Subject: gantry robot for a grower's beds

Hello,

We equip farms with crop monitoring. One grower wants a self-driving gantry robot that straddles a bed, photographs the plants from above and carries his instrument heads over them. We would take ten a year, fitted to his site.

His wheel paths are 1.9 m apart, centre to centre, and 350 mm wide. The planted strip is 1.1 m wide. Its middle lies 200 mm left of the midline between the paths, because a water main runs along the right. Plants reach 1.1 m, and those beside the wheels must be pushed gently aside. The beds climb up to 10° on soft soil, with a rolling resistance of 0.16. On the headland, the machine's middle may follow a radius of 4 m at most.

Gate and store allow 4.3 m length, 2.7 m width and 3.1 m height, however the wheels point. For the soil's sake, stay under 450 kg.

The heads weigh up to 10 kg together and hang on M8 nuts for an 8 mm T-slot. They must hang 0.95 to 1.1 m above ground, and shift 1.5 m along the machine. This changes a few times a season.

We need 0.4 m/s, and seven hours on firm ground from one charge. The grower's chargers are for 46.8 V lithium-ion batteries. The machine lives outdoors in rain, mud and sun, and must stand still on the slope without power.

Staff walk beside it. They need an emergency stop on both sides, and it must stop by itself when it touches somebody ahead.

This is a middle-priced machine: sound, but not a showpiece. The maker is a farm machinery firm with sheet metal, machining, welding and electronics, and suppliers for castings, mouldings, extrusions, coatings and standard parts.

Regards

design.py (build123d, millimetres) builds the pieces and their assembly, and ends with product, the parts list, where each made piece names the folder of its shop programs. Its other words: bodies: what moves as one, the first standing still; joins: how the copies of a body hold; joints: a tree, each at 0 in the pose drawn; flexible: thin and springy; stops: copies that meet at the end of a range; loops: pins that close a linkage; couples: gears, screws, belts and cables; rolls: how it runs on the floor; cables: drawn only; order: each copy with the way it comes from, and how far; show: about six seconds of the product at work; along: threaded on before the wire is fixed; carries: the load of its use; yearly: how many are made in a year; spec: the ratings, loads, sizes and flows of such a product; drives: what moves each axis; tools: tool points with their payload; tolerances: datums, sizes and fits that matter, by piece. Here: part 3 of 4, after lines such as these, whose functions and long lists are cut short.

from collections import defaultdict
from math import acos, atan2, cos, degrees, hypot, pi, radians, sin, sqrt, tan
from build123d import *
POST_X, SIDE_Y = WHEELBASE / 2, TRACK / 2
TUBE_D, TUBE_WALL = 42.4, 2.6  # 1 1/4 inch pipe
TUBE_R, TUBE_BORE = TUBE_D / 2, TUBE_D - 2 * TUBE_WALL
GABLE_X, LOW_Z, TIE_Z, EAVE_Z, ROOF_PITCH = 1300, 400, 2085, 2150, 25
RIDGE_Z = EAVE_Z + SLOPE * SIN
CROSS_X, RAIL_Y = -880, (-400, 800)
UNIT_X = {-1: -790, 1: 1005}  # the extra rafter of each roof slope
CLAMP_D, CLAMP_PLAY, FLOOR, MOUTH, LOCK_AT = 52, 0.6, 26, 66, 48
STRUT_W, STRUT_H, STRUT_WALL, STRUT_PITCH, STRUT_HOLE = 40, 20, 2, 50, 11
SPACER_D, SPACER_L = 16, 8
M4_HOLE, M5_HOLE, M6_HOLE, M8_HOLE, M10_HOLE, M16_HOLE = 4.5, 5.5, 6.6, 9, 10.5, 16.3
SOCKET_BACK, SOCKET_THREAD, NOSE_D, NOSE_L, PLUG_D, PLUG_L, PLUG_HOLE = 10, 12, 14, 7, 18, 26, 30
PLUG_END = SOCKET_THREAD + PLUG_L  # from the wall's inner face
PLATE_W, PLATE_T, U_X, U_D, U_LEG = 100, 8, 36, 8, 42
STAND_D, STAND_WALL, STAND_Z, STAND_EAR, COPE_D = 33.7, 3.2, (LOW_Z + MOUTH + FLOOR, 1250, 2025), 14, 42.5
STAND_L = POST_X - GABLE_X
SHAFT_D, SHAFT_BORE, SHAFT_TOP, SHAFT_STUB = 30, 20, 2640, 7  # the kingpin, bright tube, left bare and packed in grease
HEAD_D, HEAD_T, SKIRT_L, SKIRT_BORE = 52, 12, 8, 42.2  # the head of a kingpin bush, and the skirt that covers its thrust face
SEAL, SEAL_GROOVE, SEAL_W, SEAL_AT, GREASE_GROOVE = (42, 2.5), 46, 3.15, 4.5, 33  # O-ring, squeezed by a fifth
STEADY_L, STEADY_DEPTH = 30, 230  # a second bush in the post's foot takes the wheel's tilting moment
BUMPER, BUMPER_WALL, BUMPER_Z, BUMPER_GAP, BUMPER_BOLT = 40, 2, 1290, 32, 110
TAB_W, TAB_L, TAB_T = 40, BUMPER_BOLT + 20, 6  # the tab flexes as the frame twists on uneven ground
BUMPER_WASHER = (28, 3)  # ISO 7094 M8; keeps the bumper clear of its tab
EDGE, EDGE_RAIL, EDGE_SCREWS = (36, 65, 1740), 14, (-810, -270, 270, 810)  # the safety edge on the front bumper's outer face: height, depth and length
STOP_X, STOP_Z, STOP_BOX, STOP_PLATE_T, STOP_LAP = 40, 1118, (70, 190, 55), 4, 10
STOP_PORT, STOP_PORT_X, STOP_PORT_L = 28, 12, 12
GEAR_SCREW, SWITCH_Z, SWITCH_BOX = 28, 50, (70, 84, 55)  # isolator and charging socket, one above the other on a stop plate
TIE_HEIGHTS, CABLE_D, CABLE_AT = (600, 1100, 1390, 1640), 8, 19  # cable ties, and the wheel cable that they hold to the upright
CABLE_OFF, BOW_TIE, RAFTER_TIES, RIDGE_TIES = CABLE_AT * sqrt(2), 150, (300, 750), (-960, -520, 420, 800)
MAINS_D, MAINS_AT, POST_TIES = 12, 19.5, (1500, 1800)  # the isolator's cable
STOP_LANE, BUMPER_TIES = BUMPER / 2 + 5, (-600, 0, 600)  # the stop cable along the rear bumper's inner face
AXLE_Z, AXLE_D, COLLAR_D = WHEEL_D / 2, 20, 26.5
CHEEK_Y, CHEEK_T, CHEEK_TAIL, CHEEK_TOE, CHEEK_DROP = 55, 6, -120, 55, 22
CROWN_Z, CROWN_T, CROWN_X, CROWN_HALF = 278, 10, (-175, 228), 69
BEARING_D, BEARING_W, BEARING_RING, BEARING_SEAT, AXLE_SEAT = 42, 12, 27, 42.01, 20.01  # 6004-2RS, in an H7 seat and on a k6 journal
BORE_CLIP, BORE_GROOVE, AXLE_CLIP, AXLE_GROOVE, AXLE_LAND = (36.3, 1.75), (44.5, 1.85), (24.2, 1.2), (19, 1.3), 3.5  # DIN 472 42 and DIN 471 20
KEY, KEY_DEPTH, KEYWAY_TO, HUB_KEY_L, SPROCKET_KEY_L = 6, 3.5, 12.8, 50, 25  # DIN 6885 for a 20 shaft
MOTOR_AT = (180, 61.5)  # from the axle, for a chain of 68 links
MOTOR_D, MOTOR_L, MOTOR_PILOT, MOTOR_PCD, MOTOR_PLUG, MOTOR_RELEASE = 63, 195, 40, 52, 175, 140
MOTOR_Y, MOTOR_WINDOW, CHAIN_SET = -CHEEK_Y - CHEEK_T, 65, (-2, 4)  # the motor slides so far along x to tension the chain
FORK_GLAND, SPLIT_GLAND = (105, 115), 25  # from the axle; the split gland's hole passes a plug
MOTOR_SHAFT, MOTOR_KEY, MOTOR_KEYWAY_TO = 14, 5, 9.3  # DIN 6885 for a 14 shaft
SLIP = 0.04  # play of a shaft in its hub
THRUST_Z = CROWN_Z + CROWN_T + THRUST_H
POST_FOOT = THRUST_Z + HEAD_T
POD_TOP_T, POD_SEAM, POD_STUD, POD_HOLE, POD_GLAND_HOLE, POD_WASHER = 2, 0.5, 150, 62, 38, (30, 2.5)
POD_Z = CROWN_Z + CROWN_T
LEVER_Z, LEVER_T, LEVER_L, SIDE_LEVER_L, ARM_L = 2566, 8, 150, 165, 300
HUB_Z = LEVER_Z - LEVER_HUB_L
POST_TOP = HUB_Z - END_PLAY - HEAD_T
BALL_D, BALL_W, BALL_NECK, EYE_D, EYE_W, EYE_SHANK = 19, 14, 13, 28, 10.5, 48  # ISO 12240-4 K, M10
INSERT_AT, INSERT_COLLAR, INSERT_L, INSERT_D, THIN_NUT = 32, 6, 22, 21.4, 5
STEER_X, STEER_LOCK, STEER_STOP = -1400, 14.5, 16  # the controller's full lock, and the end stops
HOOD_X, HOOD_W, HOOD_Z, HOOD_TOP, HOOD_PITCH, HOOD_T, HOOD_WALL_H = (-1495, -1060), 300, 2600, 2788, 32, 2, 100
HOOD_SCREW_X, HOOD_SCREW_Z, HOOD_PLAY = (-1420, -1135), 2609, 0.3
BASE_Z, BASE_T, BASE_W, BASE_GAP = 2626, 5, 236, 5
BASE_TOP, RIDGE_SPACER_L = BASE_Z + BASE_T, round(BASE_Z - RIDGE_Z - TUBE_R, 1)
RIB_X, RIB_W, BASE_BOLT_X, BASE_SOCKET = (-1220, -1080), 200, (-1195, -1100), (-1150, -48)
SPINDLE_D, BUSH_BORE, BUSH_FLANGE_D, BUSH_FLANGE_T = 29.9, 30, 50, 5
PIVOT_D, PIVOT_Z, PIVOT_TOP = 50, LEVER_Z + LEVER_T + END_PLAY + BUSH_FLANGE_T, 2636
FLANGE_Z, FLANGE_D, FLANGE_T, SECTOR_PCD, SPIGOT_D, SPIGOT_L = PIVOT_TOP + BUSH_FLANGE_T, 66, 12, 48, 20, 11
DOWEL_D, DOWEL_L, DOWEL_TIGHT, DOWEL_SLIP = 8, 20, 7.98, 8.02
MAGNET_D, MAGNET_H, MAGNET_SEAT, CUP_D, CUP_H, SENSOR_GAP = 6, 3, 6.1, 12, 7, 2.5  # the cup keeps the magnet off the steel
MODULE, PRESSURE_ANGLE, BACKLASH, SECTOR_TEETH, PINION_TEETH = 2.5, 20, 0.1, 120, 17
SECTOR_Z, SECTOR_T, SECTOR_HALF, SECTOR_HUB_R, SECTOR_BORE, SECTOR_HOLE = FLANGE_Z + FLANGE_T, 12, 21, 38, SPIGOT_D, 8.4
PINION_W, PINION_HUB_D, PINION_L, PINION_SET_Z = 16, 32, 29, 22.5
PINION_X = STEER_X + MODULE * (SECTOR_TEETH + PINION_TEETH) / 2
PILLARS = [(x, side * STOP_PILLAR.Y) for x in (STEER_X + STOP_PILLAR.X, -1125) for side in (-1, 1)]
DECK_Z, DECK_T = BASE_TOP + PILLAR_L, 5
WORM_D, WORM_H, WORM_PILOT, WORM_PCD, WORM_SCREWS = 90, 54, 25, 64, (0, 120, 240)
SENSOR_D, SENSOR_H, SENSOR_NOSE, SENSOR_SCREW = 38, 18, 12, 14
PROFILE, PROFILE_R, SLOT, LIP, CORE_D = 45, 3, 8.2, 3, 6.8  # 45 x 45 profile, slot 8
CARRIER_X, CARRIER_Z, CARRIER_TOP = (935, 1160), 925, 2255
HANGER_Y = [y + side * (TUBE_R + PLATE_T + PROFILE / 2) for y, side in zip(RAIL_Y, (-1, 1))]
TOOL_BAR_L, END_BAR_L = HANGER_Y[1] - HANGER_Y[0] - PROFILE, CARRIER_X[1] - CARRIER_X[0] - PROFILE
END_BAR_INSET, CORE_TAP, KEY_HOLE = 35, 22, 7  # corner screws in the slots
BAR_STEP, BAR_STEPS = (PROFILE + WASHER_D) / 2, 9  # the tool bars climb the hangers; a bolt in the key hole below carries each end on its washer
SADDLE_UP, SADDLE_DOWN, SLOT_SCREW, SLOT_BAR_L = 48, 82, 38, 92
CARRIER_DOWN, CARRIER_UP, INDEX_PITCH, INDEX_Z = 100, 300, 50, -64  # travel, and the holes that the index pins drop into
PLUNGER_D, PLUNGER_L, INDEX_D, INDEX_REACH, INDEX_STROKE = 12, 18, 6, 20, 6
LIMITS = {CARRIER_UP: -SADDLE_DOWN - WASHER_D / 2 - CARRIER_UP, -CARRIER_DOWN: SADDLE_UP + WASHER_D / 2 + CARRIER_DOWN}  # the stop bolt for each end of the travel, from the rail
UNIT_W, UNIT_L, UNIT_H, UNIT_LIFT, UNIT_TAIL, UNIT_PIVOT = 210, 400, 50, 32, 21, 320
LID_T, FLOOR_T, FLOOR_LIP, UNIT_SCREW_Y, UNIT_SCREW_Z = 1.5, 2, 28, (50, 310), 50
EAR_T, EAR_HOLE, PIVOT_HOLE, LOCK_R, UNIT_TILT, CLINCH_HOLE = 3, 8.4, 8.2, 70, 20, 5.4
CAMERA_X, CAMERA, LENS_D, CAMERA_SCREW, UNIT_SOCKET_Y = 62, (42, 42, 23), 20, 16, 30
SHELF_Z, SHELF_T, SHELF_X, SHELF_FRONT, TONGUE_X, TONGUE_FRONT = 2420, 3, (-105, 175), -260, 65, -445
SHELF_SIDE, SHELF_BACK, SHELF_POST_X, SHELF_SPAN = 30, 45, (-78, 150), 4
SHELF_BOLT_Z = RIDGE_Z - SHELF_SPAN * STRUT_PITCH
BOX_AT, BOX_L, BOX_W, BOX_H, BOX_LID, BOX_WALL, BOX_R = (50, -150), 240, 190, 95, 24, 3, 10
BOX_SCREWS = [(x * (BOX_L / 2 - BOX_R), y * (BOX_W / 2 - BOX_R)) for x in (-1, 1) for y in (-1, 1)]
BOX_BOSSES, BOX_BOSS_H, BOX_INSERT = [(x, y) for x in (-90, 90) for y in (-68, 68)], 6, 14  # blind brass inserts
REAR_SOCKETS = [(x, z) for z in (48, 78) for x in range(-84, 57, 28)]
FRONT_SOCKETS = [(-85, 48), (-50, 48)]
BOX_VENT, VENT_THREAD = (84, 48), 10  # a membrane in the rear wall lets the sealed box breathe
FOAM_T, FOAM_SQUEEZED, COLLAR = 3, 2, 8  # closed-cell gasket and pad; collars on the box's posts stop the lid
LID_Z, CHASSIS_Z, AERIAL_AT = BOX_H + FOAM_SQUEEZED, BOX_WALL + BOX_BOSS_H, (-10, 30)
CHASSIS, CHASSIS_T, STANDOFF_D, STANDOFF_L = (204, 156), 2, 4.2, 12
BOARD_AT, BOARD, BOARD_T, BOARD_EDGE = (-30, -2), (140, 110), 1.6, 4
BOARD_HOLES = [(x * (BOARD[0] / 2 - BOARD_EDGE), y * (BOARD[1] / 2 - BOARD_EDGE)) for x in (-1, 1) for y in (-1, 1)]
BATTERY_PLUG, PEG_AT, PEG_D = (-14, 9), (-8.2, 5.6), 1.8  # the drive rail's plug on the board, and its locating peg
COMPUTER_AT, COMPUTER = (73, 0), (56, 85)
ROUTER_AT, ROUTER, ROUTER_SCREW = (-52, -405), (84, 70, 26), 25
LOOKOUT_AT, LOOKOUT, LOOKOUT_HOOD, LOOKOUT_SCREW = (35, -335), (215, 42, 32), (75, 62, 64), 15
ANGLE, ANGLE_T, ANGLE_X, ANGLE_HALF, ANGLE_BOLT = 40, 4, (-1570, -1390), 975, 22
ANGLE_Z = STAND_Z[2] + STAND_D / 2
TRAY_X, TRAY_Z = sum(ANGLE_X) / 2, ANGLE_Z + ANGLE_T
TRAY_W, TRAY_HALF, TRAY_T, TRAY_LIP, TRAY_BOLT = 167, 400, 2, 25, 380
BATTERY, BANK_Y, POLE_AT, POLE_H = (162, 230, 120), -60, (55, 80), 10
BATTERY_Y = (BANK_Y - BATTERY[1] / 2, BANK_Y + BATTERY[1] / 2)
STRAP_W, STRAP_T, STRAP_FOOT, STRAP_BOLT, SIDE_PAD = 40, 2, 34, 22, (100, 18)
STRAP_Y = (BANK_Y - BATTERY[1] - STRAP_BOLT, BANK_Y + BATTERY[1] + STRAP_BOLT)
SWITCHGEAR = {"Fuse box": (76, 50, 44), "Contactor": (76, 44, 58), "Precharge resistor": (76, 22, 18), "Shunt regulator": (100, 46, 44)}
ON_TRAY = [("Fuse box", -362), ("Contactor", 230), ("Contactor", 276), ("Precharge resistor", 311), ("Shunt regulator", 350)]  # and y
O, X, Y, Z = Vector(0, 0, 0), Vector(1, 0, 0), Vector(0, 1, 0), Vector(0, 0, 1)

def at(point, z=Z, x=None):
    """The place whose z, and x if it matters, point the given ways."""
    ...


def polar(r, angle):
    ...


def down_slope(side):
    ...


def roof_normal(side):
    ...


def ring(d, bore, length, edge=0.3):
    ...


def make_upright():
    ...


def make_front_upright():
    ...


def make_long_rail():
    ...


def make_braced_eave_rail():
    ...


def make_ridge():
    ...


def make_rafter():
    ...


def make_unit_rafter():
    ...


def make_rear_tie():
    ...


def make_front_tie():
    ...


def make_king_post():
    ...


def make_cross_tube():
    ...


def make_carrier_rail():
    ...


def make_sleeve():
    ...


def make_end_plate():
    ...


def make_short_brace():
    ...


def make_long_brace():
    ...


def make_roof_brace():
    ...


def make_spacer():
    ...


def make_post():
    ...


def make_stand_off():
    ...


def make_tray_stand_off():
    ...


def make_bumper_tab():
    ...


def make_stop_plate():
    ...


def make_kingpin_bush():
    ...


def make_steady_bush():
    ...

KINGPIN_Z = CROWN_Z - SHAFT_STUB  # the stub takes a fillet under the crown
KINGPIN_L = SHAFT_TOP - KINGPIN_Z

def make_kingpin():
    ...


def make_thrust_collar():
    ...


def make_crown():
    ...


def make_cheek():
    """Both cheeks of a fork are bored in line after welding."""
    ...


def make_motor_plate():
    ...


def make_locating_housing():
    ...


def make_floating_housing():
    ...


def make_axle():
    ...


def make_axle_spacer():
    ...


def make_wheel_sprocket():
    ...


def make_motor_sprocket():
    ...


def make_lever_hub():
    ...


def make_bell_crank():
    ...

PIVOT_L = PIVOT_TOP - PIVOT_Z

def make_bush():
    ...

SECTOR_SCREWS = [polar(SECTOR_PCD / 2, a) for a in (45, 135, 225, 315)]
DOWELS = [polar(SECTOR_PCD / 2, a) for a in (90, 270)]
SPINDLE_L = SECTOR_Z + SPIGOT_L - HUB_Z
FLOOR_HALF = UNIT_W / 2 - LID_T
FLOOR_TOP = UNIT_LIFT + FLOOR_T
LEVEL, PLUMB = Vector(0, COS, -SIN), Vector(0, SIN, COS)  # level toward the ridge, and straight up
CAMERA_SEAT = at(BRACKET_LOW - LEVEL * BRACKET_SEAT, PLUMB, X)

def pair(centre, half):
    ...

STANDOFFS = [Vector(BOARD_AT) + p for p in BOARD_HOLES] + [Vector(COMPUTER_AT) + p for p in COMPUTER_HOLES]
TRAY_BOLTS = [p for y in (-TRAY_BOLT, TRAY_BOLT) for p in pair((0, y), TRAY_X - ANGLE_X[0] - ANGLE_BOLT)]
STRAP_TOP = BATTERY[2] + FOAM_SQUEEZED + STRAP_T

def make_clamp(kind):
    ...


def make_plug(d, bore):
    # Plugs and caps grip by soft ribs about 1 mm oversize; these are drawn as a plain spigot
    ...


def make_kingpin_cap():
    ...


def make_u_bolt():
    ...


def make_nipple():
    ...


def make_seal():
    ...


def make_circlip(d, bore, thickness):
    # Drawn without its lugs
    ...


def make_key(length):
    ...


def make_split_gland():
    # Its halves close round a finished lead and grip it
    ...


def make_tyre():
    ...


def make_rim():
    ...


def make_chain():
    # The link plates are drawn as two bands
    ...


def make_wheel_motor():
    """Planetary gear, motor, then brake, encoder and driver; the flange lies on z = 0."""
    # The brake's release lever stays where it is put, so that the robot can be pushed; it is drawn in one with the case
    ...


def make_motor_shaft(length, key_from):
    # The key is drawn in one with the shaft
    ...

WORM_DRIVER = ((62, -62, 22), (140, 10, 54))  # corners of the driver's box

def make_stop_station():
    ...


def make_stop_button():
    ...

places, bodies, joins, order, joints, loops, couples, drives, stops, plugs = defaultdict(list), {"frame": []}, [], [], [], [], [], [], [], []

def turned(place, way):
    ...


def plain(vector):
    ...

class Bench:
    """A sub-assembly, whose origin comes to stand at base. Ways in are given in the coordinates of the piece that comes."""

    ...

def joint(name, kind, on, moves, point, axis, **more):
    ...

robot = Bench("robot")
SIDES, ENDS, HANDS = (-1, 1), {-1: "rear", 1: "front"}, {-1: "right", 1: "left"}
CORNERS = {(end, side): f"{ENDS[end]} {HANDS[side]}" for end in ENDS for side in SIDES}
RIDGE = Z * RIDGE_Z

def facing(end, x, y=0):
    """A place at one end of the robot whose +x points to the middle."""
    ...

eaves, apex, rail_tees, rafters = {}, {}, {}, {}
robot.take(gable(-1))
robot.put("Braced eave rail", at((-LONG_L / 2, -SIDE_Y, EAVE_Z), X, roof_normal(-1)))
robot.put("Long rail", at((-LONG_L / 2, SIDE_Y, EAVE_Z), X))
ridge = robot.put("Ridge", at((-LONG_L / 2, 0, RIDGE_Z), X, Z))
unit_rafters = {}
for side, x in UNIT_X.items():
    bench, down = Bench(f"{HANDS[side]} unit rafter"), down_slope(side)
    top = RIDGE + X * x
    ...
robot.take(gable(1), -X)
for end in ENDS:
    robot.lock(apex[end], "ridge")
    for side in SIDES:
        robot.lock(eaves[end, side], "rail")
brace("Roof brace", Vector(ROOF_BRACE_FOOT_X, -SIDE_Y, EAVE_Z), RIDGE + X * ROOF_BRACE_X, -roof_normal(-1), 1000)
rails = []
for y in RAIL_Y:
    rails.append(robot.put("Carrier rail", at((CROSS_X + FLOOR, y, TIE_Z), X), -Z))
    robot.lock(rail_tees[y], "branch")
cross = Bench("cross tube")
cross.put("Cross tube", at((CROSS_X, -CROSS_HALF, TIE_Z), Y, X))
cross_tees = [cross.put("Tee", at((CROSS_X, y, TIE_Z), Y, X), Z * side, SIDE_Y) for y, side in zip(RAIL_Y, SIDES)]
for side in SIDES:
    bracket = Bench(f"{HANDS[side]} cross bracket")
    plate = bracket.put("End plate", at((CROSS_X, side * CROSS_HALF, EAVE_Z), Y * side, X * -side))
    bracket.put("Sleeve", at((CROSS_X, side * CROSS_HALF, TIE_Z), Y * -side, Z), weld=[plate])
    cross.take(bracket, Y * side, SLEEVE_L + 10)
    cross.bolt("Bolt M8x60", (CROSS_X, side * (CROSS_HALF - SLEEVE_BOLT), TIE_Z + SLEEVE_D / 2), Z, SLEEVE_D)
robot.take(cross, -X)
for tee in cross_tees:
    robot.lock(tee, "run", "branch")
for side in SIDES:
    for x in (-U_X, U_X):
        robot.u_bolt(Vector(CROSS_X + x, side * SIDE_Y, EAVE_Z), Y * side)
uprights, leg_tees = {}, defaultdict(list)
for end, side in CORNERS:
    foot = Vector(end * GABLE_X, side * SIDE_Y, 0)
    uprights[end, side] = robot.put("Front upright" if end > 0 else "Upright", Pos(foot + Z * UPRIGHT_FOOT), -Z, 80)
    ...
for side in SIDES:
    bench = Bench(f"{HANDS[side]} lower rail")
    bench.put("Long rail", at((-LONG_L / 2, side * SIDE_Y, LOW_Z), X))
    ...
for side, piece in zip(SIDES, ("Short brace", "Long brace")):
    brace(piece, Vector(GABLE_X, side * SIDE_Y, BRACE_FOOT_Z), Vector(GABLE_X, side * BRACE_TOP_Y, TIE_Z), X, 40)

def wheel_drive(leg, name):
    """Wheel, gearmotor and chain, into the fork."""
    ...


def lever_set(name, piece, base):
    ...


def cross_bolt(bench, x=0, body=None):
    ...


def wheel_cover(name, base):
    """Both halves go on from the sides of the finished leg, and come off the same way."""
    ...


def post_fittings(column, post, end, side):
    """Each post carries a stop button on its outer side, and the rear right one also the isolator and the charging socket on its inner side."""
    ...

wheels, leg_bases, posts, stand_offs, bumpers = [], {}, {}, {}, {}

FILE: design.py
for (end, side), name in CORNERS.items():
    base, inner = facing(end, POST_X, side * SIDE_Y), end * side
    leg_bases[end, side] = base
    leg, fork = Bench(f"{name} leg", base, f"{name} leg"), Bench(f"{name} fork", base, f"{name} leg")
    crown = fork.put("Crown", Pos(0, 0, CROWN_Z))
    kingpin = fork.put("Kingpin", Pos(0, 0, KINGPIN_Z), weld=[crown])  # a fillet of 5 above the crown and one below
    for y in (-CHEEK_Y, CHEEK_Y + CHEEK_T):
        fork.put("Cheek", at((0, y, AXLE_Z), -Y, X), -Y, weld=[crown])
    leg.take(fork)
    for x in (-POD_STUD, POD_STUD):
        leg.screw("Cap screw M10x40", (x, 0, CROWN_Z), -Z)  # stud for the cover
    wheels.append(wheel_drive(leg, name))
    leg.put("Thrust collar", Pos(0, 0, POD_Z), Z, KINGPIN_L, glue=[kingpin])  # retaining compound, as for the bushes

    column = Bench(f"{name} post", base)
    posts[end, side] = post = column.put("Post", Pos(0, 0, POST_FOOT))
    stand_offs[end, side] = [column.put("Tray stand-off" if end < 0 and z == STAND_Z[2] else "Stand-off", Pos(0, 0, z), X, weld=[post]) for z in STAND_Z]
    column.put("Bumper tab", at(Z * (BUMPER_Z - BUMPER / 2 - BUMPER_WASHER[1] - TAB_T), Z, Y * inner), X, weld=[post])
    post_fittings(column, post, end, side)
    column.put("Steady bush", Pos(0, 0, POST_FOOT + STEADY_DEPTH - STEADY_L), -Z, STEADY_DEPTH, glue=[post])
    for seat in (Pos(0, 0, THRUST_Z), at(Z * (POST_TOP + HEAD_T), -Z, X)):  # one seal runs on the thrust collar, the other on the lever's hub
        column.put("Kingpin bush", seat, -Z, glue=[post])
        column.put("Kingpin seal", seat * Pos(0, 0, -SEAL_AT), -Z, 10)
        column.put("Grease nipple", seat * at((HEAD_D / 2, 0, HEAD_T / 2), X), travel=15)
    leg.take(column, Z, KINGPIN_L)
    leg.take(lever_set(leg.body, "Bell crank" if side < 0 else "Steering lever", base), Z, 130)
    cross_bolt(leg)
    leg.put("Kingpin cap", Pos(0, 0, SHAFT_TOP), travel=80, press=[kingpin])
    robot.take(leg, -X)
    for tee in leg_tees[end, side]:
        robot.lock(tee, "stand-off")
    wheel_cover(name, base)
    joint(f"{name} kingpin", "hinge", "frame", leg.body, base.position + Z * POST_FOOT, Z)

for end in ENDS:
    bench = Bench(f"{ENDS[end]} bumper", Pos(end * POST_X, 0, BUMPER_Z))
    bar = bumpers[end] = bench.put("Front bumper" if end > 0 else "Bumper", at(O, Y, Z))
    for side in SIDES:
        bench.put("Bumper plug", at(Y * side * (SIDE_Y - BUMPER_GAP), Y * side), press=[bar])
    if end > 0:
        bench.put("Safety edge", at(X * BUMPER / 2, Y, Z), Y)
        for y in EDGE_SCREWS:
            bench.put("Cap screw M5x12", at((BUMPER / 2 - BUMPER_WALL, y, 0), -X), travel=BUMPER + 15)
            bench.put("Hole plug", at((-BUMPER / 2, y, 0), -X), travel=20, press=[bar])
    heads = [Vector(end * POST_X, side * (SIDE_Y - BUMPER_BOLT), BUMPER_Z + BUMPER / 2) for side in SIDES]
    for head in heads:
        robot.put("Bumper washer", Pos(head - Z * (BUMPER + BUMPER_WASHER[1])), travel=10)
    robot.take(bench)
    for head in heads:
        robot.put("Crush tube", at(head, -Z), -Z)
        robot.bolt("Bolt M8x60", head, Z, BUMPER + BUMPER_WASHER[1] + TAB_T)

# Batteries
for x, way in zip(ANGLE_X, (1, -1)):
    robot.put("Battery rail", at((x, 0, ANGLE_Z), Y * -way, X * way), Y)
    for side in SIDES:
        robot.bolt("Bolt M8x50", (x + way * ANGLE_BOLT, side * SIDE_Y, TRAY_Z), Z, ANGLE_T + STAND_D)
TRAY = Vector(TRAY_X, 0, TRAY_Z + TRAY_T)
tray = Bench("battery tray", Pos(TRAY))
tray.put("Battery tray", Pos(0, 0, -TRAY_T))
for piece, y in ON_TRAY:
    tray.put(piece, Pos(0, y, 0))
    for point in pair((0, y), GEAR_SCREW):
        tray.screw("Button screw M5x10", (*point, -TRAY_T), -Z)
robot.take(tray)
for point in TRAY_BOLTS:
    robot.bolt("Bolt M6x16", TRAY + point, Z, TRAY_T + ANGLE_T)
for y in BATTERY_Y:
    robot.put("Battery", Pos(TRAY + Y * y))
strap = Bench("battery strap", Pos(TRAY + Y * BANK_Y))
hat = strap.put("Battery strap")
strap.put("Strap pad", Pos(0, 0, STRAP_TOP - STRAP_T - FOAM_T), -Z, STRAP_TOP, glue=[hat])
for side in SIDES:
    strap.put("Side pad", at((0, side * (BATTERY[1] + FOAM_SQUEEZED), BATTERY[2] / 2), Y * -side, Z), travel=20, glue=[hat])
robot.take(strap, Z, STRAP_TOP + 20)
for y in STRAP_Y:
    robot.bolt("Bolt M6x16", TRAY + (0, y, STRAP_T), Z, STRAP_T + TRAY_T)

# Steering drive
ARM, PINION, DECK_TOP = "steering arm", "steering pinion", DECK_Z + DECK_T
bench = Bench("steering base")
plate = bench.put("Steering base", Pos(0, 0, BASE_TOP))
for x in RIB_X:
    bench.put("Saddle rib", at((x, 0, RIDGE_Z), X, Y), -Y, weld=[plate])
housing = bench.put("Pivot housing", Pos(STEER_X, 0, PIVOT_Z), -Z, weld=[plate])
bench.put("Bush", Pos(STEER_X, 0, PIVOT_Z - BUSH_FLANGE_T), -Z, glue=[housing])
bench.put("Bush", at((STEER_X, 0, FLANGE_Z), -Z), -Z, glue=[housing])
bench.put("Grease nipple", at((STEER_X, PIVOT_D / 2, PIVOT_Z + PIVOT_L / 2), Y), travel=15)
for x in BASE_BOLT_X:
    robot.put("Ridge spacer", Pos(x, 0, BASE_Z - RIDGE_SPACER_L))
robot.take(bench)
for x in BASE_BOLT_X:
    robot.bolt("Bolt M8x70", (x, 0, BASE_TOP), Z, BASE_TOP - RIDGE_Z + TUBE_R)
bench = Bench("steering spindle", Pos(STEER_X, 0, 0), ARM)
spindle = bench.put("Spindle", Pos(0, 0, HUB_Z))
sector = bench.put("Sector", Pos(0, 0, SECTOR_Z))
for point in SECTOR_SCREWS:
    bench.screw("Bolt M8x20", (*point, SECTOR_Z + SECTOR_T))
for point in DOWELS:  # reamed through the screwed pair, and pressed in with the flange on the anvil
    bench.put("Dowel", Pos(*point, SECTOR_Z + SECTOR_T - DOWEL_L), press=[spindle])
cup = bench.put("Magnet cup", Pos(0, 0, HUB_Z + SPINDLE_L), glue=[spindle])
bench.put("Magnet", Pos(0, 0, HUB_Z + SPINDLE_L + CUP_H - MAGNET_H), glue=[cup])
robot.take(bench, Z, SPINDLE_L)
robot.take(lever_set(ARM, "Steering arm", Pos(STEER_X, 0, 0)), -Z)
cross_bolt(robot, STEER_X, ARM)
pillars = [robot.put("Pillar", Pos(*point, BASE_TOP)) for point in PILLARS]
deck = Bench("motor deck")
deck.put("Motor deck", Pos(0, 0, DECK_Z))
steering_motor = deck.step([deck.copy("Steering motor", Pos(PINION_X, 0, DECK_TOP)), deck.copy("Steering motor shaft", at((PINION_X, 0, DECK_TOP), -Z, X), PINION)])
for x, y in (polar(WORM_PCD / 2, a) for a in WORM_SCREWS):
    deck.screw("Cap screw M6x16", (PINION_X + x, y, DECK_Z), -Z)
PINION_Z = SECTOR_Z + (SECTOR_T + PINION_W) / 2
pinion = deck.put("Pinion", at((PINION_X, 0, PINION_Z), -Z, X), body=PINION)
deck.screw("Set screw M6x8", (PINION_X - (MOTOR_SHAFT - SLIP) / 2 - 8, 0, PINION_Z - PINION_SET_Z), -X, PINION)
deck.put("Angle sensor", Pos(STEER_X, 0, DECK_TOP))
for side in SIDES:
    deck.screw("Cap screw M4x10", (STEER_X, side * SENSOR_SCREW, DECK_Z), -Z)
robot.take(deck)
for point in PILLARS:
    robot.washered_bolt("Bolt M6x70", (*point, DECK_TOP), Z, DECK_TOP - BASE_Z)
robot.connector("Drive", (*BASE_SOCKET, BASE_TOP), -Z, BASE_T)
hood = Bench("hood")
roof = hood.put("Hood roof", Pos(HOOD_X[0], 0, HOOD_TOP))
gables = [hood.put(piece, at((x, 0, HOOD_Z), X, Y), -Y, weld=[roof]) for piece, x in (("Hood rear gable", HOOD_X[0]), ("Hood front gable", HOOD_X[1] - HOOD_T))]
for y in (-BASE_W / 2 - HOOD_PLAY, BASE_W / 2 + HOOD_PLAY + HOOD_T):
    hood.put("Hood wall", at((sum(HOOD_X) / 2, y, HOOD_Z), -Y, X), -Y, 120, weld=gables)
robot.take(hood, Z, 160)
for side in SIDES:
    for x in HOOD_SCREW_X:
        robot.screw("Button screw M5x10", (x, side * (BASE_W / 2 + HOOD_PLAY + HOOD_T), HOOD_SCREW_Z), Y * side)
joint("steering", "hinge", "frame", ARM, (STEER_X, 0, PIVOT_Z), Z, range=[-STEER_STOP, STEER_STOP])
stops += [{"joint": "steering", "at": side * STEER_STOP, "between": [sector, pillar]} for side, pillar in zip(SIDES, pillars)]
joint("steering motor", "hinge", "frame", PINION, (PINION_X, 0, DECK_Z), Z)
couples.append({"follows": "steering motor", "drive": "steering", "ratio": -SECTOR_TEETH / PINION_TEETH, "between": [pinion, sector]})
# 30 N m at 10 rpm through 120:17; the worm locks itself
drives.append({"joint": "steering", "by": steering_motor, "rated": 200, "peak": 320, "speed": 8.5})

# Steering rods. Each pin: the body that carries it, and where it stands.
PINS = {name: (f"{name} leg", Vector(end * (POST_X + LEVER_L), side * SIDE_Y)) for (end, side), name in CORNERS.items()}
PINS |= {f"{ENDS[end]} crank": (f"{CORNERS[end, -1]} leg", Vector(end * POST_X, end * SIDE_LEVER_L - SIDE_Y)) for end in ENDS}
PINS["centre"] = (ARM, Vector(STEER_X - ARM_L, 0))
RODS = [("right half rod", "Half rod", "centre", "rear right", -1), ("left half rod", "Half rod", "centre", "rear left", 1),
        ("long rod", "Long rod", "rear crank", "front crank", 1), ("track rod", "Track rod", "front right", "front left", -1)]  # 1 above the levers, -1 below
LEVER_MIDDLE = Z * (LEVER_Z + LEVER_T / 2)
stack = defaultdict(lambda: {-1: LEVER_T / 2, 1: LEVER_T / 2})

for name, piece, start, finish, level in RODS:
    height = LEVER_MIDDLE + Z * level * (LEVER_T / 2 + SPACER_L + BALL_W / 2)
    a, b = PINS[start][1] + height, PINS[finish][1] + height
    bench, length = Bench(name, at(a, Z, (b - a).normalized()), name), (b - a).length
    tube = bench.put(piece, at(X * (INSERT_AT + INSERT_COLLAR), X))
    ends = ((start, O, X), (finish, X * length, -X))
    for _, eye, way in ends:
        bench.put("Rod insert", at(eye + way * INSERT_AT, way), -Z, weld=[tube])
    for pin, eye, way in ends:
        bench.put("Thin nut M10", at(eye + way * INSERT_AT, -way))
        bench.step([bench.copy("Rod end", at(eye, Z, way)), bench.copy("Rod end ball", Pos(eye), PINS[pin][0])], -X)
        robot.put("Spacer", at(PINS[pin][1] + LEVER_MIDDLE + Z * level * LEVER_T / 2, Z * level), body=PINS[pin][0])
        stack[pin][level] += SPACER_L + BALL_W
    robot.take(bench, Z * level, 30)
    joint(name, "hinge", PINS[start][0], name, a, Z)
    loops.append({"between": [name, PINS[finish][0]], "at": plain(b), "axis": [0, 0, 1]})
for pin, (body, point) in PINS.items():  # the pins are stock bolts, whose spare thread hangs below the levers
    robot.bolt("Bolt M10x100" if pin == "centre" else "Bolt M10x60", point + LEVER_MIDDLE + Z * stack[pin][1], Z, sum(stack[pin].values()), body)

# Tool carrier. Each corner screw stands in the end of one bar; its head slides into the slot of the other and is tightened through a key hole.
carrier, BAR_Z = Bench("carrier", body="carrier"), CARRIER_Z + PROFILE / 2 + BAR_STEP
tool_bars = [carrier.put("Tool bar", at((CARRIER_X[0], HANGER_Y[0] + PROFILE / 2, BAR_Z), Y, X))]
for y, side in zip(HANGER_Y, SIDES):
    bench = Bench(f"{HANDS[side]} end bar", Pos(0, y - side * (PROFILE / 2 + END_BAR_INSET), BAR_Z), "carrier")
    bench.put("End bar", at(X * (CARRIER_X[0] + PROFILE / 2), X))
    for x, way in zip(CARRIER_X, SIDES):
        bench.screw("Button screw M8x20", X * (x - way * (PROFILE / 2 - LIP)), X * way)
    carrier.take(bench, Y * side, END_BAR_INSET + PROFILE)
tool_bars.append(carrier.put("Tool bar", at((CARRIER_X[1], HANGER_Y[0] + PROFILE / 2, BAR_Z), Y, X), Z, TOOL_BAR_L))
saddles, hangers, limits, index_pins = [], {}, {}, {}


def limit_bolt(bench, x, side, height):
    """A bolt through the hanger, which ends its travel. It works in shear, and its lock nut is only snug."""
    limits[height] = bench.washered_bolt("Bolt M6x60", (x, HANGER_Y[side > 0] - side * PROFILE / 2, TIE_Z + LIMITS[height]), Y * -side, PROFILE, "carrier")


# Two index pins, at opposite corners, carry the weight while the slot screws are slack. One person on each side pulls a pin, and lifts or pushes.
for y, side in zip(HANGER_Y, SIDES):
    for x in CARRIER_X:
        carrier.screw("Button screw M8x20", (x, y - side * (PROFILE / 2 - LIP), BAR_Z), Y * side)
        hangers[x, side] = carrier.put("Hanger", at((x, y, CARRIER_Z), Z, Y), travel=100)
        face, inward = Vector(x, y - side * PROFILE / 2, TIE_Z), Y * -side
        carrier.washered_bolt("Bolt M6x60", face - Z * (TIE_Z - BAR_Z + BAR_STEP), inward, PROFILE)  # carries the tool bar's end
        limit_bolt(carrier, x, side, CARRIER_UP)
        carrier.put("Slot bar", at(face - inward * LIP, inward, X * side), Y, CARRIER_TOP - TIE_Z + SLOT_BAR_L, "saddles")
        saddles.append(carrier.put("Saddle plate", at(face, inward, X * side), body="saddles"))
        carrier.screw("Cap screw M8x20", face - Z * SLOT_SCREW + inward * PLATE_T, inward, "saddles")
        if x == CARRIER_X[side > 0]:
            name, seat = f"{HANDS[side]} index pin", at(face + Z * INDEX_Z + inward * PLATE_T, inward)
            index_pins[name] = carrier.step([carrier.copy("Plunger body", seat, "saddles"), carrier.copy("Index pin", seat, name)], travel=40)
            joint(name, "slide", "saddles", name, seat.position, inward, range=[0, INDEX_STROKE], holds_by=index_pins[name])
robot.take(carrier, -Z, 300)
robot.body = "saddles"
for y, side in zip(RAIL_Y, SIDES):
    for x in CARRIER_X:
        robot.screw("Cap screw M8x20", (x, y + side * TUBE_R, TIE_Z + SLOT_SCREW), Y * -side)
        for dx in (-U_X, U_X):
            u_bolt = robot.u_bolt(Vector(x + dx, y, TIE_Z), Y * -side)
        limit_bolt(robot, x, side, -CARRIER_DOWN)
        for z, way in ((CARRIER_Z, -Z), (CARRIER_TOP, Z)):
            robot.put("Profile cap", at((x, HANGER_Y[side > 0], z), way), travel=15, body="carrier", press=[hangers[x, side]])
robot.body = "frame"
SHIFT = [CROSS_X + MOUTH + PLATE_W / 2 - CARRIER_X[0], GABLE_X - MOUTH - PLATE_W / 2 - CARRIER_X[1]]
joint("carrier shift", "slide", "frame", "saddles", (CARRIER_X[1], RAIL_Y[1], TIE_Z), X, range=SHIFT, after={"carrier height": -CARRIER_DOWN}, holds_by=[u_bolt, rails[1]])
joint("carrier height", "slide", "saddles", "carrier", (CARRIER_X[1], HANGER_Y[1], TIE_Z), Z, range=[-CARRIER_DOWN, CARRIER_UP],
      after=dict.fromkeys(index_pins, INDEX_STROKE), holds_by=[saddles[-1], hangers[CARRIER_X[1], 1]])
stops += [{"joint": "carrier shift", "at": SHIFT[0], "between": [saddles[0], cross_tees[0]]},
          {"joint": "carrier shift", "at": SHIFT[1], "between": [saddles[1], rail_tees[RAIL_Y[0]]]},
          *[{"joint": "carrier height", "at": height, "between": [limit, saddles[-1]]} for height, limit in limits.items()]]

# Roof units. The cameras look plumb down at tilt 0, and 790 across the bed's middle at full tilt.
unit_bases = {}
for side, x in UNIT_X.items():
    name = f"{HANDS[side]} roof unit"
    unit_bases[side] = base = at(RIDGE + X * x + down_slope(side) * UNIT_PIVOT, roof_normal(side), X * -side)
    unit = Bench(name, base, name)
    floor, aside = unit.put(f"{HANDS[side].title()} unit floor"), Pos(-side * CAMERA_X, 0)
    unit.put("Camera bracket", aside, weld=[floor])
    # The ears are welded 0.5 wider than the rafter; they are drawn as the bolts close them
    ears = [unit.put("Unit ear", at(X * dx, X, Y), -Y, weld=[floor]) for dx in (-TUBE_R - EAR_T, TUBE_R)]
    lid_screws = [(way, y) for way in SIDES for y in UNIT_SCREW_Y]
    for way, y in lid_screws:
        unit.put("Clinch nut", at((way * (FLOOR_HALF - FLOOR_T), y, UNIT_SCREW_Z), X * -way), travel=10, press=[floor])  # clinched
    unit.connector("Signal", (side * CAMERA_X, UNIT_SOCKET_Y, FLOOR_TOP), -Z, FLOOR_T)
    unit.put("Crop camera", aside * CAMERA_SEAT)
    for x in (-CAMERA_SCREW, CAMERA_SCREW):
        unit.screw("Button screw M4x8", (aside * CAMERA_SEAT * Pos(x, 0, -FLOOR_T)).position, -PLUMB)
    unit.put("Unit lid")
    for way, y in lid_screws:
        unit.screw("Button screw M4x8", (way * UNIT_W / 2, y, UNIT_SCREW_Z), X * way)
    robot.take(unit, Z, 90)
    across = turned(base, X)
    pivot, lock = [robot.bolt("Bolt M8x60", (base * Pos(TUBE_R + EAR_T, y, 0)).position, across, TUBE_D + 2 * EAR_T) for y in (0, LOCK_R)]
    joint(f"{name} tilt", "hinge", "frame", name, base.position, across, range=[0, UNIT_TILT], holds_by=[ears[1], unit_rafters[side]])
    stops += [{"joint": f"{name} tilt", "at": angle, "between": [ears[1], lock]} for angle in (0, UNIT_TILT)]

# Control shelf
BOX = Vector(*BOX_AT, SHELF_Z)
shelf, chassis, lid = Bench("control shelf", Pos(BOX)), Bench("chassis", Pos(BOX + Z * CHASSIS_Z)), Bench("box lid", Pos(BOX + Z * LID_Z))
shelf.put("Shelf", Pos(-Vector(BOX_AT)))
shelf.put("Control box")
for point in BOX_SCREWS:
    shelf.screw("Cap screw M4x12", (*point, -SHELF_T), -Z)
for kind, (x, z) in zip(["Drive"] * 5 + ["Signal"] + ["Power"] * 2 + ["Signal"] * 4, REAR_SOCKETS):
    shelf.connector(kind, (x, BOX_W / 2 - BOX_WALL, z), Y, BOX_WALL)
for x, z in FRONT_SOCKETS:
    shelf.connector("Signal", (x, BOX_WALL - BOX_W / 2, z), -Y, BOX_WALL)
x, z = BOX_VENT
shelf.put("Box vent", at((x, BOX_W / 2, z), Y), travel=20)
shelf.put("Gland nut", at((x, BOX_W / 2 - BOX_WALL, z), -Y), travel=20)
plate = chassis.put("Chassis plate")
for k, point in enumerate(STANDOFFS):
    chassis.put("Clinch stand-off" if k < len(BOARD_HOLES) else "Computer stand-off", Pos(point), -Z, 20, press=[plate])  # clinched
chassis.put("Control board", Pos(*BOARD_AT, STANDOFF_L))
chassis.put("Computer", Pos(*COMPUTER_AT, STANDOFF_L))
for k, point in enumerate(STANDOFFS):
    chassis.screw("Cap screw M3x8" if k < len(BOARD_HOLES) else "Cap screw M2.5x8", point + Z * (STANDOFF_L + BOARD_T))
shelf.take(chassis, Z, BOX_H + 10)
for point in BOX_BOSSES:
    shelf.screw("Cap screw M4x8", (*point, CHASSIS_Z + CHASSIS_T))
shelf.put("Box gasket", Pos(0, 0, BOX_H))
lid.put("Box lid")
lid.put("Satellite aerial", Pos(*AERIAL_AT, BOX_LID))
lid.put("Gland nut", at((*AERIAL_AT, BOX_LID - BOX_WALL), -Z))
shelf.take(lid)
for point in BOX_SCREWS:
    shelf.screw("Cap screw M4x35", (*point, LID_Z + BOX_LID))
for piece, centre, half in (("Router", ROUTER_AT, ROUTER_SCREW), ("Forward camera", LOOKOUT_AT, LOOKOUT_SCREW)):
    centre = Vector(centre) - BOX_AT
    shelf.put(piece, Pos(centre))
    for dx in (-half, half):
        shelf.screw("Button screw M5x10", centre + (dx, 0, -SHELF_T), -Z)
for x in SHELF_POST_X:
    robot.put("Shelf post", Pos(x, TUBE_R, SHELF_BOLT_Z), Y)
    robot.bolt("Bolt M10x60", (x, TUBE_R + STRUT_WALL, RIDGE_Z), Y, STRUT_WALL + TUBE_D)
robot.take(shelf, -Y, 80)
for x in SHELF_POST_X:
    robot.bolt("Bolt M10x20", (x, TUBE_R + STRUT_WALL, SHELF_BOLT_Z), Y, STRUT_WALL + SHELF_T)

# ---------------------------------------------------------------- cables
# Battery rail, 46.8 V (54.6 full), 2.8 kWh, about eight hours on firm ground: two batteries in parallel, each with its own protection -> fuse box, 50 A
#   -> 3 x 6 mm2 to the isolator on the rear right post, and back. The socket for the off-board charger lies between fuse and isolator.
# Drive rail, 23 A rated, 43 A peak: isolator -> two contactors in series (100 A) -> two cores of 6 mm2 -> J1 of the control board (three pins of 23 A a pole, each on 2.5 mm2 from its panel socket).
#   The second contactor closes once the precharge resistor across it has filled the drivers. The shunt regulator holds the rail under 56 V when the motors generate.
#   Wheel motors, 5.3 A, peak 10 A: fuses F1, F2, F4, F5 (15 A), plugs J2, J3, J5, J6 (13 A), cable 2 x 1.5 mm2, a brake pair and an RS-485 pair. Drivers and encoders are built in.
#   Steering motor, 1.8 A, peak 3 A: fuse F3 (5 A), plug J4, the same cable. Its driver feeds and reads the angle sensor.
# Logic rail, 2 A: isolator -> logic fuse in the fuse box, 3 A -> control cable -> J10. It stays up when the drives are cut.
#   It feeds the router (fuse F6, J11, over the spare pairs of its Ethernet lead) and the 5 V converter, 5 A, for the controller and, through J9, the computer.
#   The computer's four USB ports take the three cameras (0.8 A in all) and the controller; the satellite aerial hangs on its serial header.
# Safe rail, 1.3 A: logic rail -> force-guided relays K1 and K2 in series. It alone feeds the coils of both contactors (J10) and the four brakes (0.25 A each).
#   Each relay's coil has its own loop through the two rear stop buttons (J7) and through the two front buttons and the safety edge (J8).
#   Opening either loop cuts the drives and drops the brakes, whatever the controller or the drive rail does.
#   The controller reads both rails, and switches on again only when it is told to and the mirror contacts show that both relays and both contactors have opened.
# Every cable is a finished lead with keyed plugs; those on the board, the tray's gear and the bought units are not drawn
cables = []
TERMINAL_Z = BOX.Z + CHASSIS_Z + STANDOFF_L + BOARD_T
BOARD_MIDDLE, USB = Vector(BOX.X, BOX.Y, TERMINAL_Z) + BOARD_AT, Vector(BOX.X, BOX.Y, TERMINAL_Z + 15) + COMPUTER_AT + (0, COMPUTER[1] / 2 - 9)
DRIVE_PLUGS = [(x - BOARD_AT[0], 40) for x, _ in REAR_SOCKETS[:5]]  # on the board
STOP_PLUGS, TRAY_PLUG, ROUTER_PLUG, LOGIC_PLUG, CONTROLLER_AT = [(-52, -45), (-37, -45)], (-19, -45), (-19, -11), (60, -8), (40, -40)


def lead(d, *way, finish="black rubber"):
    """A cable through points on the frame, or (body, point) pairs; its corners are rounded."""
    way = [p if isinstance(p, tuple) and isinstance(p[0], str) else ("frame", p) for p in way]
    carriers, points = [body for body, _ in way], [Vector(p) for _, p in way]
    runs = [b - a for a, b in zip(points, points[1:])]
    room = [run.length * (0.95 if k in (0, len(runs) - 1) else 0.48) for k, run in enumerate(runs)]
    through = [[carriers[0], plain(points[0]), plain(runs[0].normalized())]]
    for k in range(1, len(runs)):
        before, after = runs[k - 1].normalized(), runs[k].normalized()
        back = min(max(4.5 * d * tan(radians(before.get_angle(after)) / 2), 2 * d), room[k - 1], room[k])
        through += [[carriers[k], plain(points[k] - before * back), plain(before)], [carriers[k], plain(points[k] + after * back), plain(after)]]
    cables.append({"d": d, "finish": finish, "through": through + [[carriers[-1], plain(points[-1]), plain(runs[-1].normalized())]]})


def on(base, *points, body="frame"):
    return [(body, (base * Pos(Vector(p))).position) for p in points]


def pigtail(d, plug, socket, side):
    """Inside the control box, from a plug to the back of a panel socket."""
    back = BOX + (socket[0], side * (BOX_W / 2 - BOX_WALL - SOCKET_BACK), socket[1])
    lead(d, plug, (plug.X, plug.Y, back.Z), *([back - Y * side * 14] if abs(plug.X - back.X) > 1 else []), back)


def out_of_box(socket, plug, behind, d=4):
    """Wires a rear socket to its plug in the box, and gives the way from its cable plug to the turn behind the box."""
    x, z = REAR_SOCKETS[socket]
    pigtail(d, plug, (x, z), 1)
    return [BOX + (x, BOX_W / 2 - BOX_WALL + PLUG_END, z), (BOX.X + x, behind, BOX.Z + z)]


def along_ridge(end, y, drop, leave):
    """In a lane under the ridge; the rear lanes duck under the roof brace."""
    z = RIDGE_Z - drop
    if end > 0:
        return [(195, min(y, 8), z - 40), (300, y, z), (leave, y, z)]
    return [(-125, min(y, 12), z - 58), (-335, y, z - 34), (-440, y, z), (-leave, y, z)]


def down_gable(end, side, aside=0):
    """Under the rafter, round the eaves clamp and down the upright to the middle stand-off."""
    top, wide = RIDGE + X * end * GABLE_X, STAND_L + end * 36
    rafter = [top + down_slope(side) * s - roof_normal(side) * (CABLE_OFF + aside / sqrt(2)) for s in (190, 850)]
    inner, near = end * side, STAND_L + end * (CABLE_AT + aside / 2)
    return [(end * (GABLE_X - 55), side * 65, RIDGE_Z - 80 - aside), *rafter,
            *on(leg_bases[end, side], (wide, inner * (90 + aside), EAVE_Z - 12 - aside), (wide, inner * (30 + aside), EAVE_Z - 45 - aside), (wide, inner * (30 + aside), STAND_Z[2] - 35),
                *[(near, inner * (CABLE_AT + aside / 2), z) for z in (STAND_Z[2] - 130, STAND_Z[1] + 115)])]


def down_to_wheel(end, side):
    """On down the upright, under the lowest stand-off, and in a slack bow into the fork."""
    inner, wide, near, under = end * side, STAND_L + end * 36, STAND_L + end * CABLE_AT, STAND_Z[0] - STAND_D / 2 - CABLE_D / 2 - 1
    x, y, through, plug = FORK_GLAND[0], MOTOR_Y + MOTOR_PLUG, AXLE_Z + FORK_GLAND[1], AXLE_Z + MOTOR_AT[1]
    return [*on(leg_bases[end, side], (wide, inner * 30, STAND_Z[1] + 40), (wide, inner * 30, STAND_Z[1] - 40), (near, inner * CABLE_AT, STAND_Z[1] - 105), (near, inner * CABLE_AT, STAND_Z[0] + 95),
                (STAND_L - 15 + end * 20, inner * 48, STAND_Z[0] + 30), (STAND_L - 65, inner * 38, under), (STAND_L - 125, 0, under), (60, 0, under), (45, 65, under - 20)),
            *on(leg_bases[end, side], (x - 5, 75, POD_Z + 100), (x, 0, POD_Z + 75), (x, 0, through), (x - 15, y, through), (x - 15, y, plug), (MOTOR_AT[0] - MOTOR_D / 2 - 2 - PLUG_L, y, plug), body=f"{CORNERS[end, side]} leg")]


def spare_coil(centre, radius, turns):
    across, depth = Vector(0.8, -0.6), Vector(-0.6, -0.8)
    return [centre + (across * sin(k * pi / 4) + Z * cos(k * pi / 4)) * (radius - 1.5 * k) + depth * 1.2 * k for k in range(8 * turns + 1)]


def into_unit(side):
    """Wires the camera to its unit's socket, and gives the way up to the plug."""
    x, y, body = side * CAMERA_X, UNIT_SOCKET_Y, f"{HANDS[side]} roof unit"
    port = (Pos(-x, 0) * CAMERA_SEAT * Pos(side * CAMERA[0] / 2, 0, CAMERA[2] / 2)).position
    lead(4, *on(unit_bases[side], (x, y, FLOOR_TOP + SOCKET_BACK), (x, y, 66), (x, port.Y, port.Z), port, body=body))
    return on(unit_bases[side], (x, y, -45), (x, y, FLOOR_TOP - PLUG_END), body=body)


def arch(d, start, end, high, finish):
    lead(d, start, (start.X, start.Y, high), (end.X, end.Y, high), end, finish=finish)


# Drives
for end, side, k, behind, lane in ((-1, -1, 0, 10, -6), (-1, 1, 1, 16, 23), (1, -1, 4, 12, -14), (1, 1, 3, 16, 6)):
    coil = spare_coil(Vector(1190, -65, 2462), 100, 2) if (end, side) == (1, -1) else []
    lead(CABLE_D, *out_of_box(k, BOARD_MIDDLE + DRIVE_PLUGS[k], behind, 6), *along_ridge(end, lane, 42, 1100 if coil else 1170), *coil, *down_gable(end, side)[bool(coil):], *down_to_wheel(end, side))
lead(CABLE_D, *out_of_box(2, BOARD_MIDDLE + DRIVE_PLUGS[2], 13, 6), *along_ridge(-1, 3, 42, 1040), (*BASE_SOCKET, RIDGE_Z - 42), (*BASE_SOCKET, BASE_TOP - PLUG_END))
lead(CABLE_D, (*BASE_SOCKET, BASE_TOP + SOCKET_BACK), (*BASE_SOCKET, DECK_TOP + WORM_DRIVER[0][2]))
lead(4, (STEER_X + SENSOR_D / 2, 0, DECK_TOP + 9), (STEER_X + 60, 0, DECK_TOP + 9), (PINION_X - 50, -56, DECK_TOP + 22), (PINION_X + 20, -56, DECK_TOP + 35), (PINION_X + WORM_DRIVER[0][0], -50, DECK_TOP + 35))

# Stop loops: down each left upright and over the middle stand-off to the stop station, then on to the right one, at the front through the safety edge and at the rear along the bumper
PORT_Z, PORT_OFF, EDGE_END = STOP_Z + STOP_BOX[1] / 2 + STOP_PORT_L, TUBE_R + STOP_PLATE_T + STOP_PORT, SIDE_Y - EDGE[2] / 2
NEAR_PORT, FAR_PORT, OVER_PORT = STOP_X - STOP_PORT_X, STOP_X + STOP_PORT_X, PORT_Z + 18
lead(5, *out_of_box(9, BOARD_MIDDLE + STOP_PLUGS[0], 18), *along_ridge(-1, 18, 51, 1170), *down_gable(-1, 1, 10),
     *on(leg_bases[-1, 1], (STAND_L - 100, 0, OVER_PORT + 60), (FAR_PORT, PORT_OFF, OVER_PORT), (FAR_PORT, PORT_OFF, PORT_Z)))
lead(5, *out_of_box(5, BOARD_MIDDLE + STOP_PLUGS[1], 2), *along_ridge(1, 2, 51, 1170), *down_gable(1, 1, 10),
     *on(leg_bases[1, 1], (STAND_L, 48, OVER_PORT + 60), (STAND_L - 100, 0, OVER_PORT + 60), (FAR_PORT, -PORT_OFF, OVER_PORT), (FAR_PORT, -PORT_OFF, PORT_Z)))
for side in SIDES:
    lead(5, *on(leg_bases[1, side], (-PORT_OFF, side * EDGE_END, BUMPER_Z), (-PORT_OFF, side * FAR_PORT, BUMPER_Z), (-34, side * -20, BUMPER_Z),
                (NEAR_PORT, -side * PORT_OFF, BUMPER_Z), (NEAR_PORT, -side * PORT_OFF, PORT_Z)))
lead(5, *on(leg_bases[-1, 1], (NEAR_PORT, PORT_OFF, PORT_Z), (STOP_LANE, PORT_OFF, BUMPER_Z)), *on(leg_bases[-1, -1], (STOP_LANE, -PORT_OFF, BUMPER_Z), (NEAR_PORT, -PORT_OFF, PORT_Z)))

# Crop cameras; the spare length of the right one's lead hangs in a loop below the shelf
SPARE_LOOP = [(78, 45, 2380), (73, 0, 2117), (-12, 0, 1907), (-70, 0, 1810), (-130, 0, 1790), (-190, 0, 1850), (-223, 0, 2013), (-235, 0, 2500)]
lead(6, *out_of_box(10, USB - X * 18, 45), *SPARE_LOOP, *along_ridge(-1, 0, 52, 700)[1:], (-838, -45, 2505), (-840, -190, 2462), (-826, -262, 2425), (-822, -272, 2318), (-872, -252, 2318), *into_unit(-1))
lead(6, *out_of_box(11, USB, 4), *along_ridge(1, -4, 42, 860), (925, 45, 2515), (935, 150, 2425), *into_unit(1))

# Battery bank and switchgear
FUSE, FIRST, SECOND, PRECHARGE, SHUNT = [TRAY + (0, y, SWITCHGEAR[piece][2]) for piece, y in ON_TRAY]
POLE_Z, STUD = TRAY.Z + BATTERY[2] + POLE_H / 2 + 1, X * 18
MINUS = Vector(TRAY_X + POLE_AT[0], BATTERY_Y[1] + POLE_AT[1], POLE_Z)
for way, finish in ((-1, "red rubber"), (1, "black rubber")):
    first, second = [Vector(TRAY_X + way * POLE_AT[0], y + POLE_AT[1], POLE_Z) for y in BATTERY_Y]
    lead(6, first + Y * 8, second - Y * 8, finish=finish)
    lead(6, first - Y * 8, (first.X, FUSE.Y + 70, POLE_Z), (FUSE.X + way * 28, FUSE.Y, POLE_Z), FUSE + X * way * 28, finish=finish)
lead(6, FUSE - X * 8, (FUSE.X - 8, FUSE.Y, POLE_Z + 4), (TRAY_X - 35, FUSE.Y + 80, POLE_Z + 4), (TRAY_X - 35, FIRST.Y - 70, POLE_Z + 4), (FIRST.X - STUD.X, FIRST.Y, POLE_Z + 4), FIRST - STUD, finish="red rubber")
arch(6, FIRST + STUD, SECOND - STUD, FIRST.Z + 24, "red rubber")
for start, end in ((SECOND - STUD + Y * 8, PRECHARGE - STUD), (SECOND + STUD + Y * 8, PRECHARGE + STUD), (SECOND + STUD + X * 10, SHUNT + X * 28)):
    arch(3, start, end, FIRST.Z + 14, "red rubber")
lead(3, MINUS + Z * 4, MINUS + Z * 20, (SHUNT.X + 42, SHUNT.Y, POLE_Z + 20), SHUNT + X * 42)
for end, high in ((FIRST, FIRST.Z + 40), (FUSE + X * 10, POLE_Z + 8)):  # branches of the control cable
    arch(4, SECOND - Y * 12, end, high, "black rubber")
ISOLATOR = Vector(STOP_X, PORT_OFF, STOP_Z + SWITCH_Z)
lead(MAINS_D, FUSE - (0, SWITCHGEAR["Fuse box"][1] / 2, 22), (TRAY_X, -720, FUSE.Z - 22), (TRAY_X, -850, 1990),
     *on(leg_bases[-1, -1], (MAINS_AT, MAINS_AT, 1900), (MAINS_AT, MAINS_AT, 1420), ISOLATOR + Z * 170, ISOLATOR + Z * (SWITCH_BOX[1] / 2 + 20)))
lead(CABLE_D, *on(leg_bases[-1, -1], ISOLATOR - Z * SWITCH_BOX[1] / 2, ISOLATOR - Z * (2 * SWITCH_Z - SWITCH_BOX[1] / 2)))
for k, (plug, d, lane, drop, finish, ending) in enumerate((
        (BOARD_MIDDLE + BATTERY_PLUG - Y * 3.6, 6, 11, 38, "black rubber", [MINUS + (0, 70, 45), MINUS + Y * 70, MINUS + Y * 8]),
        (BOARD_MIDDLE + BATTERY_PLUG + Y * 3.6, 6, 15, 44, "red rubber", [SECOND + STUD + Z * 120, SECOND + STUD]),
        (BOARD_MIDDLE + TRAY_PLUG, 4, 9, 51, "black rubber", [SECOND + Z * 127, SECOND]))):
    lead(6, *out_of_box(6 + k, plug, 6 * k, d), *along_ridge(-1, lane, drop, 1150), (-1235, 23 + 7 * k, 2520), (-1300, 48 + 7 * k, 2470), (-1334, 7 + 7 * k, 2400), (-1334, 7 + 7 * k, 2225 + 7 * k),
         *ending, finish=finish)

# In and before the control box
FRONT_PLUGS = [BOX + (x, BOX_WALL - BOX_W / 2 - PLUG_END, z) for x, z in FRONT_SOCKETS]
ROUTER_PORT, LOOKOUT_PORT = Vector(FRONT_PLUGS[0].X, ROUTER_AT[1] + ROUTER[1] / 2, SHELF_Z + 15), Vector(LOOKOUT_AT[0] - LOOKOUT_SCREW - 10, LOOKOUT_AT[1], SHELF_Z + 16)
lead(5, FRONT_PLUGS[0], FRONT_PLUGS[0] - Y * 20, ROUTER_PORT + Y * 22, ROUTER_PORT)
lead(5, FRONT_PLUGS[1], FRONT_PLUGS[1] - Y * 18, LOOKOUT_PORT - X * 32, LOOKOUT_PORT)
for (x, z), port, high in zip(FRONT_SOCKETS, (USB + (18, -4, 0), USB + (9, -4, 0)), (2511, 2490)):
    back = BOX + (x, BOX_WALL + SOCKET_BACK - BOX_W / 2, z)
    lead(4, port, (port.X, port.Y, high), (back.X + 30, back.Y + 55, high), back + Y * 20, back)
pigtail(3, BOARD_MIDDLE + ROUTER_PLUG, (FRONT_SOCKETS[0][0] - 4, FRONT_SOCKETS[0][1]), -1)
AERIAL_FOOT = BOX + (*AERIAL_AT, LID_Z + BOX_LID - 10)
HEADER, NANO_USB = USB + (-24, -38, -15), BOARD_MIDDLE + CONTROLLER_AT + (-24, 0, 6)
lead(4, AERIAL_FOOT, AERIAL_FOOT - Z * 22, HEADER + Z * 50, HEADER)
lead(4, NANO_USB, NANO_USB - X * 18, NANO_USB + (-18, 0, 45), USB + (-9, -25, 45), USB + (-9, -4, 25), USB + (-9, -4, 0))
arch(4, BOARD_MIDDLE + LOGIC_PLUG, HEADER - Y * 22, TERMINAL_Z + 35, "red rubber")
for piece, place, body in plugs:
    robot.put(piece, place, travel=NOSE_L + 5, body=body)


def tie(kind, place, pipe):
    name = robot.copy(kind, place)
    robot.steps.append({"put": [name], "in_place": "tied"})
    joins.append([name, pipe, "tie"])


for (end, side), base in leg_bases.items():
    twin = "Twin tie" if side > 0 else "Cable tie"
    for z in TIE_HEIGHTS:
        tie(twin if z > STAND_Z[1] else "Cable tie", base * at((STAND_L, 0, z), Z, Vector(end, end * side).normalized()), uprights[end, side])
    for s in RAFTER_TIES:
        tie(twin, at(RIDGE + X * end * GABLE_X + down_slope(side) * s, down_slope(side), -roof_normal(side)), rafters[end, side])
    tie("Stand-off tie", base * at((BOW_TIE, 0, STAND_Z[0]), X, -Z), stand_offs[end, side][0])
for z in POST_TIES:
    tie("Post tie", leg_bases[-1, -1] * at(Z * z, Z, (X + Y).normalized()), posts[-1, -1])
for y in BUMPER_TIES:
    tie("Bumper tie", at((-POST_X, y, BUMPER_Z), Y, X), bumpers[-1])
for x in RIDGE_TIES:
    tie("Bundle tie", at(RIDGE + X * x, X, Vector(0, 8.5 if x < 0 else -4, -44).normalized()), ridge)


def copies(piece, shape):
    return [place * shape for place in places[piece]]


if __name__ == "__main__":
    assembly = Compound(children=[
        *copies("Rear tie", make_rear_tie()),  # Rear tie
        *copies("Tee", make_clamp("Tee")),  # Tee
        *copies("Eaves clamp A", make_clamp("Eaves clamp A")),  # Eaves clamp A
        *copies("Eaves clamp B", make_clamp("Eaves clamp B")),  # Eaves clamp B
        *copies("King post", make_king_post()),  # King post
        *copies("Apex clamp", make_clamp("Apex clamp")),  # Apex clamp
        *copies("Rafter", make_rafter()),  # Rafter

        *copies("Rafter plug", make_plug(TUBE_D, TUBE_BORE)),  # Rafter plug
        *copies("Braced eave rail", make_braced_eave_rail()),  # Braced eave rail
        *copies("Long rail", make_long_rail()),  # Long rail
        *copies("Ridge", make_ridge()),  # Ridge
        *copies("Unit rafter", make_unit_rafter()),  # Unit rafter
        *copies("Front tie", make_front_tie()),  # Front tie
        *copies("Spacer", make_spacer()),  # Spacer
        *copies("Roof brace", make_roof_brace()),  # Roof brace
        *copies("Carrier rail", make_carrier_rail()),  # Carrier rail
        *copies("Cross tube", make_cross_tube()),  # Cross tube
        *copies("End plate", make_end_plate()),  # End plate
        *copies("Sleeve", make_sleeve()),  # Sleeve
        *copies("U-bolt", make_u_bolt()),  # U-bolt
        *copies("Upright", make_upright()),  # Upright
        *copies("Reducing tee", make_clamp("Reducing tee")),  # Reducing tee
        *copies("Front upright", make_front_upright()),  # Front upright
        *copies("Elbow", make_clamp("Elbow")),  # Elbow
        *copies("Short brace", make_short_brace()),  # Short brace
        *copies("Long brace", make_long_brace()),  # Long brace
        *copies("Crown", make_crown()),  # Crown
        *copies("Kingpin", make_kingpin()),  # Kingpin
        *copies("Cheek", make_cheek()),  # Cheek
        *copies("Split gland", make_split_gland()),  # Split gland
        *copies("Axle", make_axle()),  # Axle
        *copies("Hub key", make_key(HUB_KEY_L)),  # Hub key
        *copies("Rim", make_rim()),  # Rim
        *copies("Tyre", make_tyre()),  # Tyre
        *copies("Axle spacer", make_axle_spacer()),  # Axle spacer
        *copies("Bearing inner ring", ring(BEARING_RING, AXLE_D, BEARING_W)),  # Bearing inner ring
        *copies("Bearing outer ring", ring(BEARING_D, BEARING_RING + 0.2, BEARING_W)),  # Bearing outer ring
        *copies("Locating housing", make_locating_housing()),  # Locating housing
        *copies("Floating housing", make_floating_housing()),  # Floating housing
        *copies("Housing circlip", make_circlip(BORE_GROOVE[0], *BORE_CLIP)),  # Housing circlip
        *copies("Axle circlip", make_circlip(AXLE_CLIP[0], AXLE_GROOVE[0], AXLE_CLIP[1])),  # Axle circlip
        *copies("Motor plate", make_motor_plate()),  # Motor plate
        *copies("Wheel motor", make_wheel_motor()),  # Wheel motor
        *copies("Wheel motor shaft", make_motor_shaft(35, 8)),  # Wheel motor shaft
        *copies("Motor sprocket", make_motor_sprocket()),  # Motor sprocket
        *copies("Sprocket key", make_key(SPROCKET_KEY_L)),  # Sprocket key
        *copies("Wheel sprocket", make_wheel_sprocket()),  # Wheel sprocket
        *copies("Axle washer", ring(28, M8_HOLE, 3, 0)),  # Axle washer
        *copies("Chain", make_chain()),  # Chain
        *copies("Thrust collar", make_thrust_collar()),  # Thrust collar
        *copies("Post", make_post()),  # Post
        *copies("Stand-off", make_stand_off()),  # Stand-off
        *copies("Tray stand-off", make_tray_stand_off()),  # Tray stand-off
        *copies("Bumper tab", make_bumper_tab()),  # Bumper tab
        *copies("Stop plate", make_stop_plate()),  # Stop plate
        *copies("Steady bush", make_steady_bush()),  # Steady bush
        *copies("Kingpin bush", make_kingpin_bush()),  # Kingpin bush
        *copies("Kingpin seal", make_seal()),  # Kingpin seal
        *copies("Grease nipple", make_nipple()),  # Grease nipple
        *copies("Bush", make_bush()),  # Bush
        *copies("Stop station", make_stop_station()),  # Stop station
        *copies("Stop button", make_stop_button()),  # Stop button
        *copies("Lever hub", make_lever_hub()),  # Lever hub
        *copies("Bell crank", make_bell_crank()),  # Bell crank
        *copies("Kingpin cap", make_kingpin_cap()),  # Kingpin cap
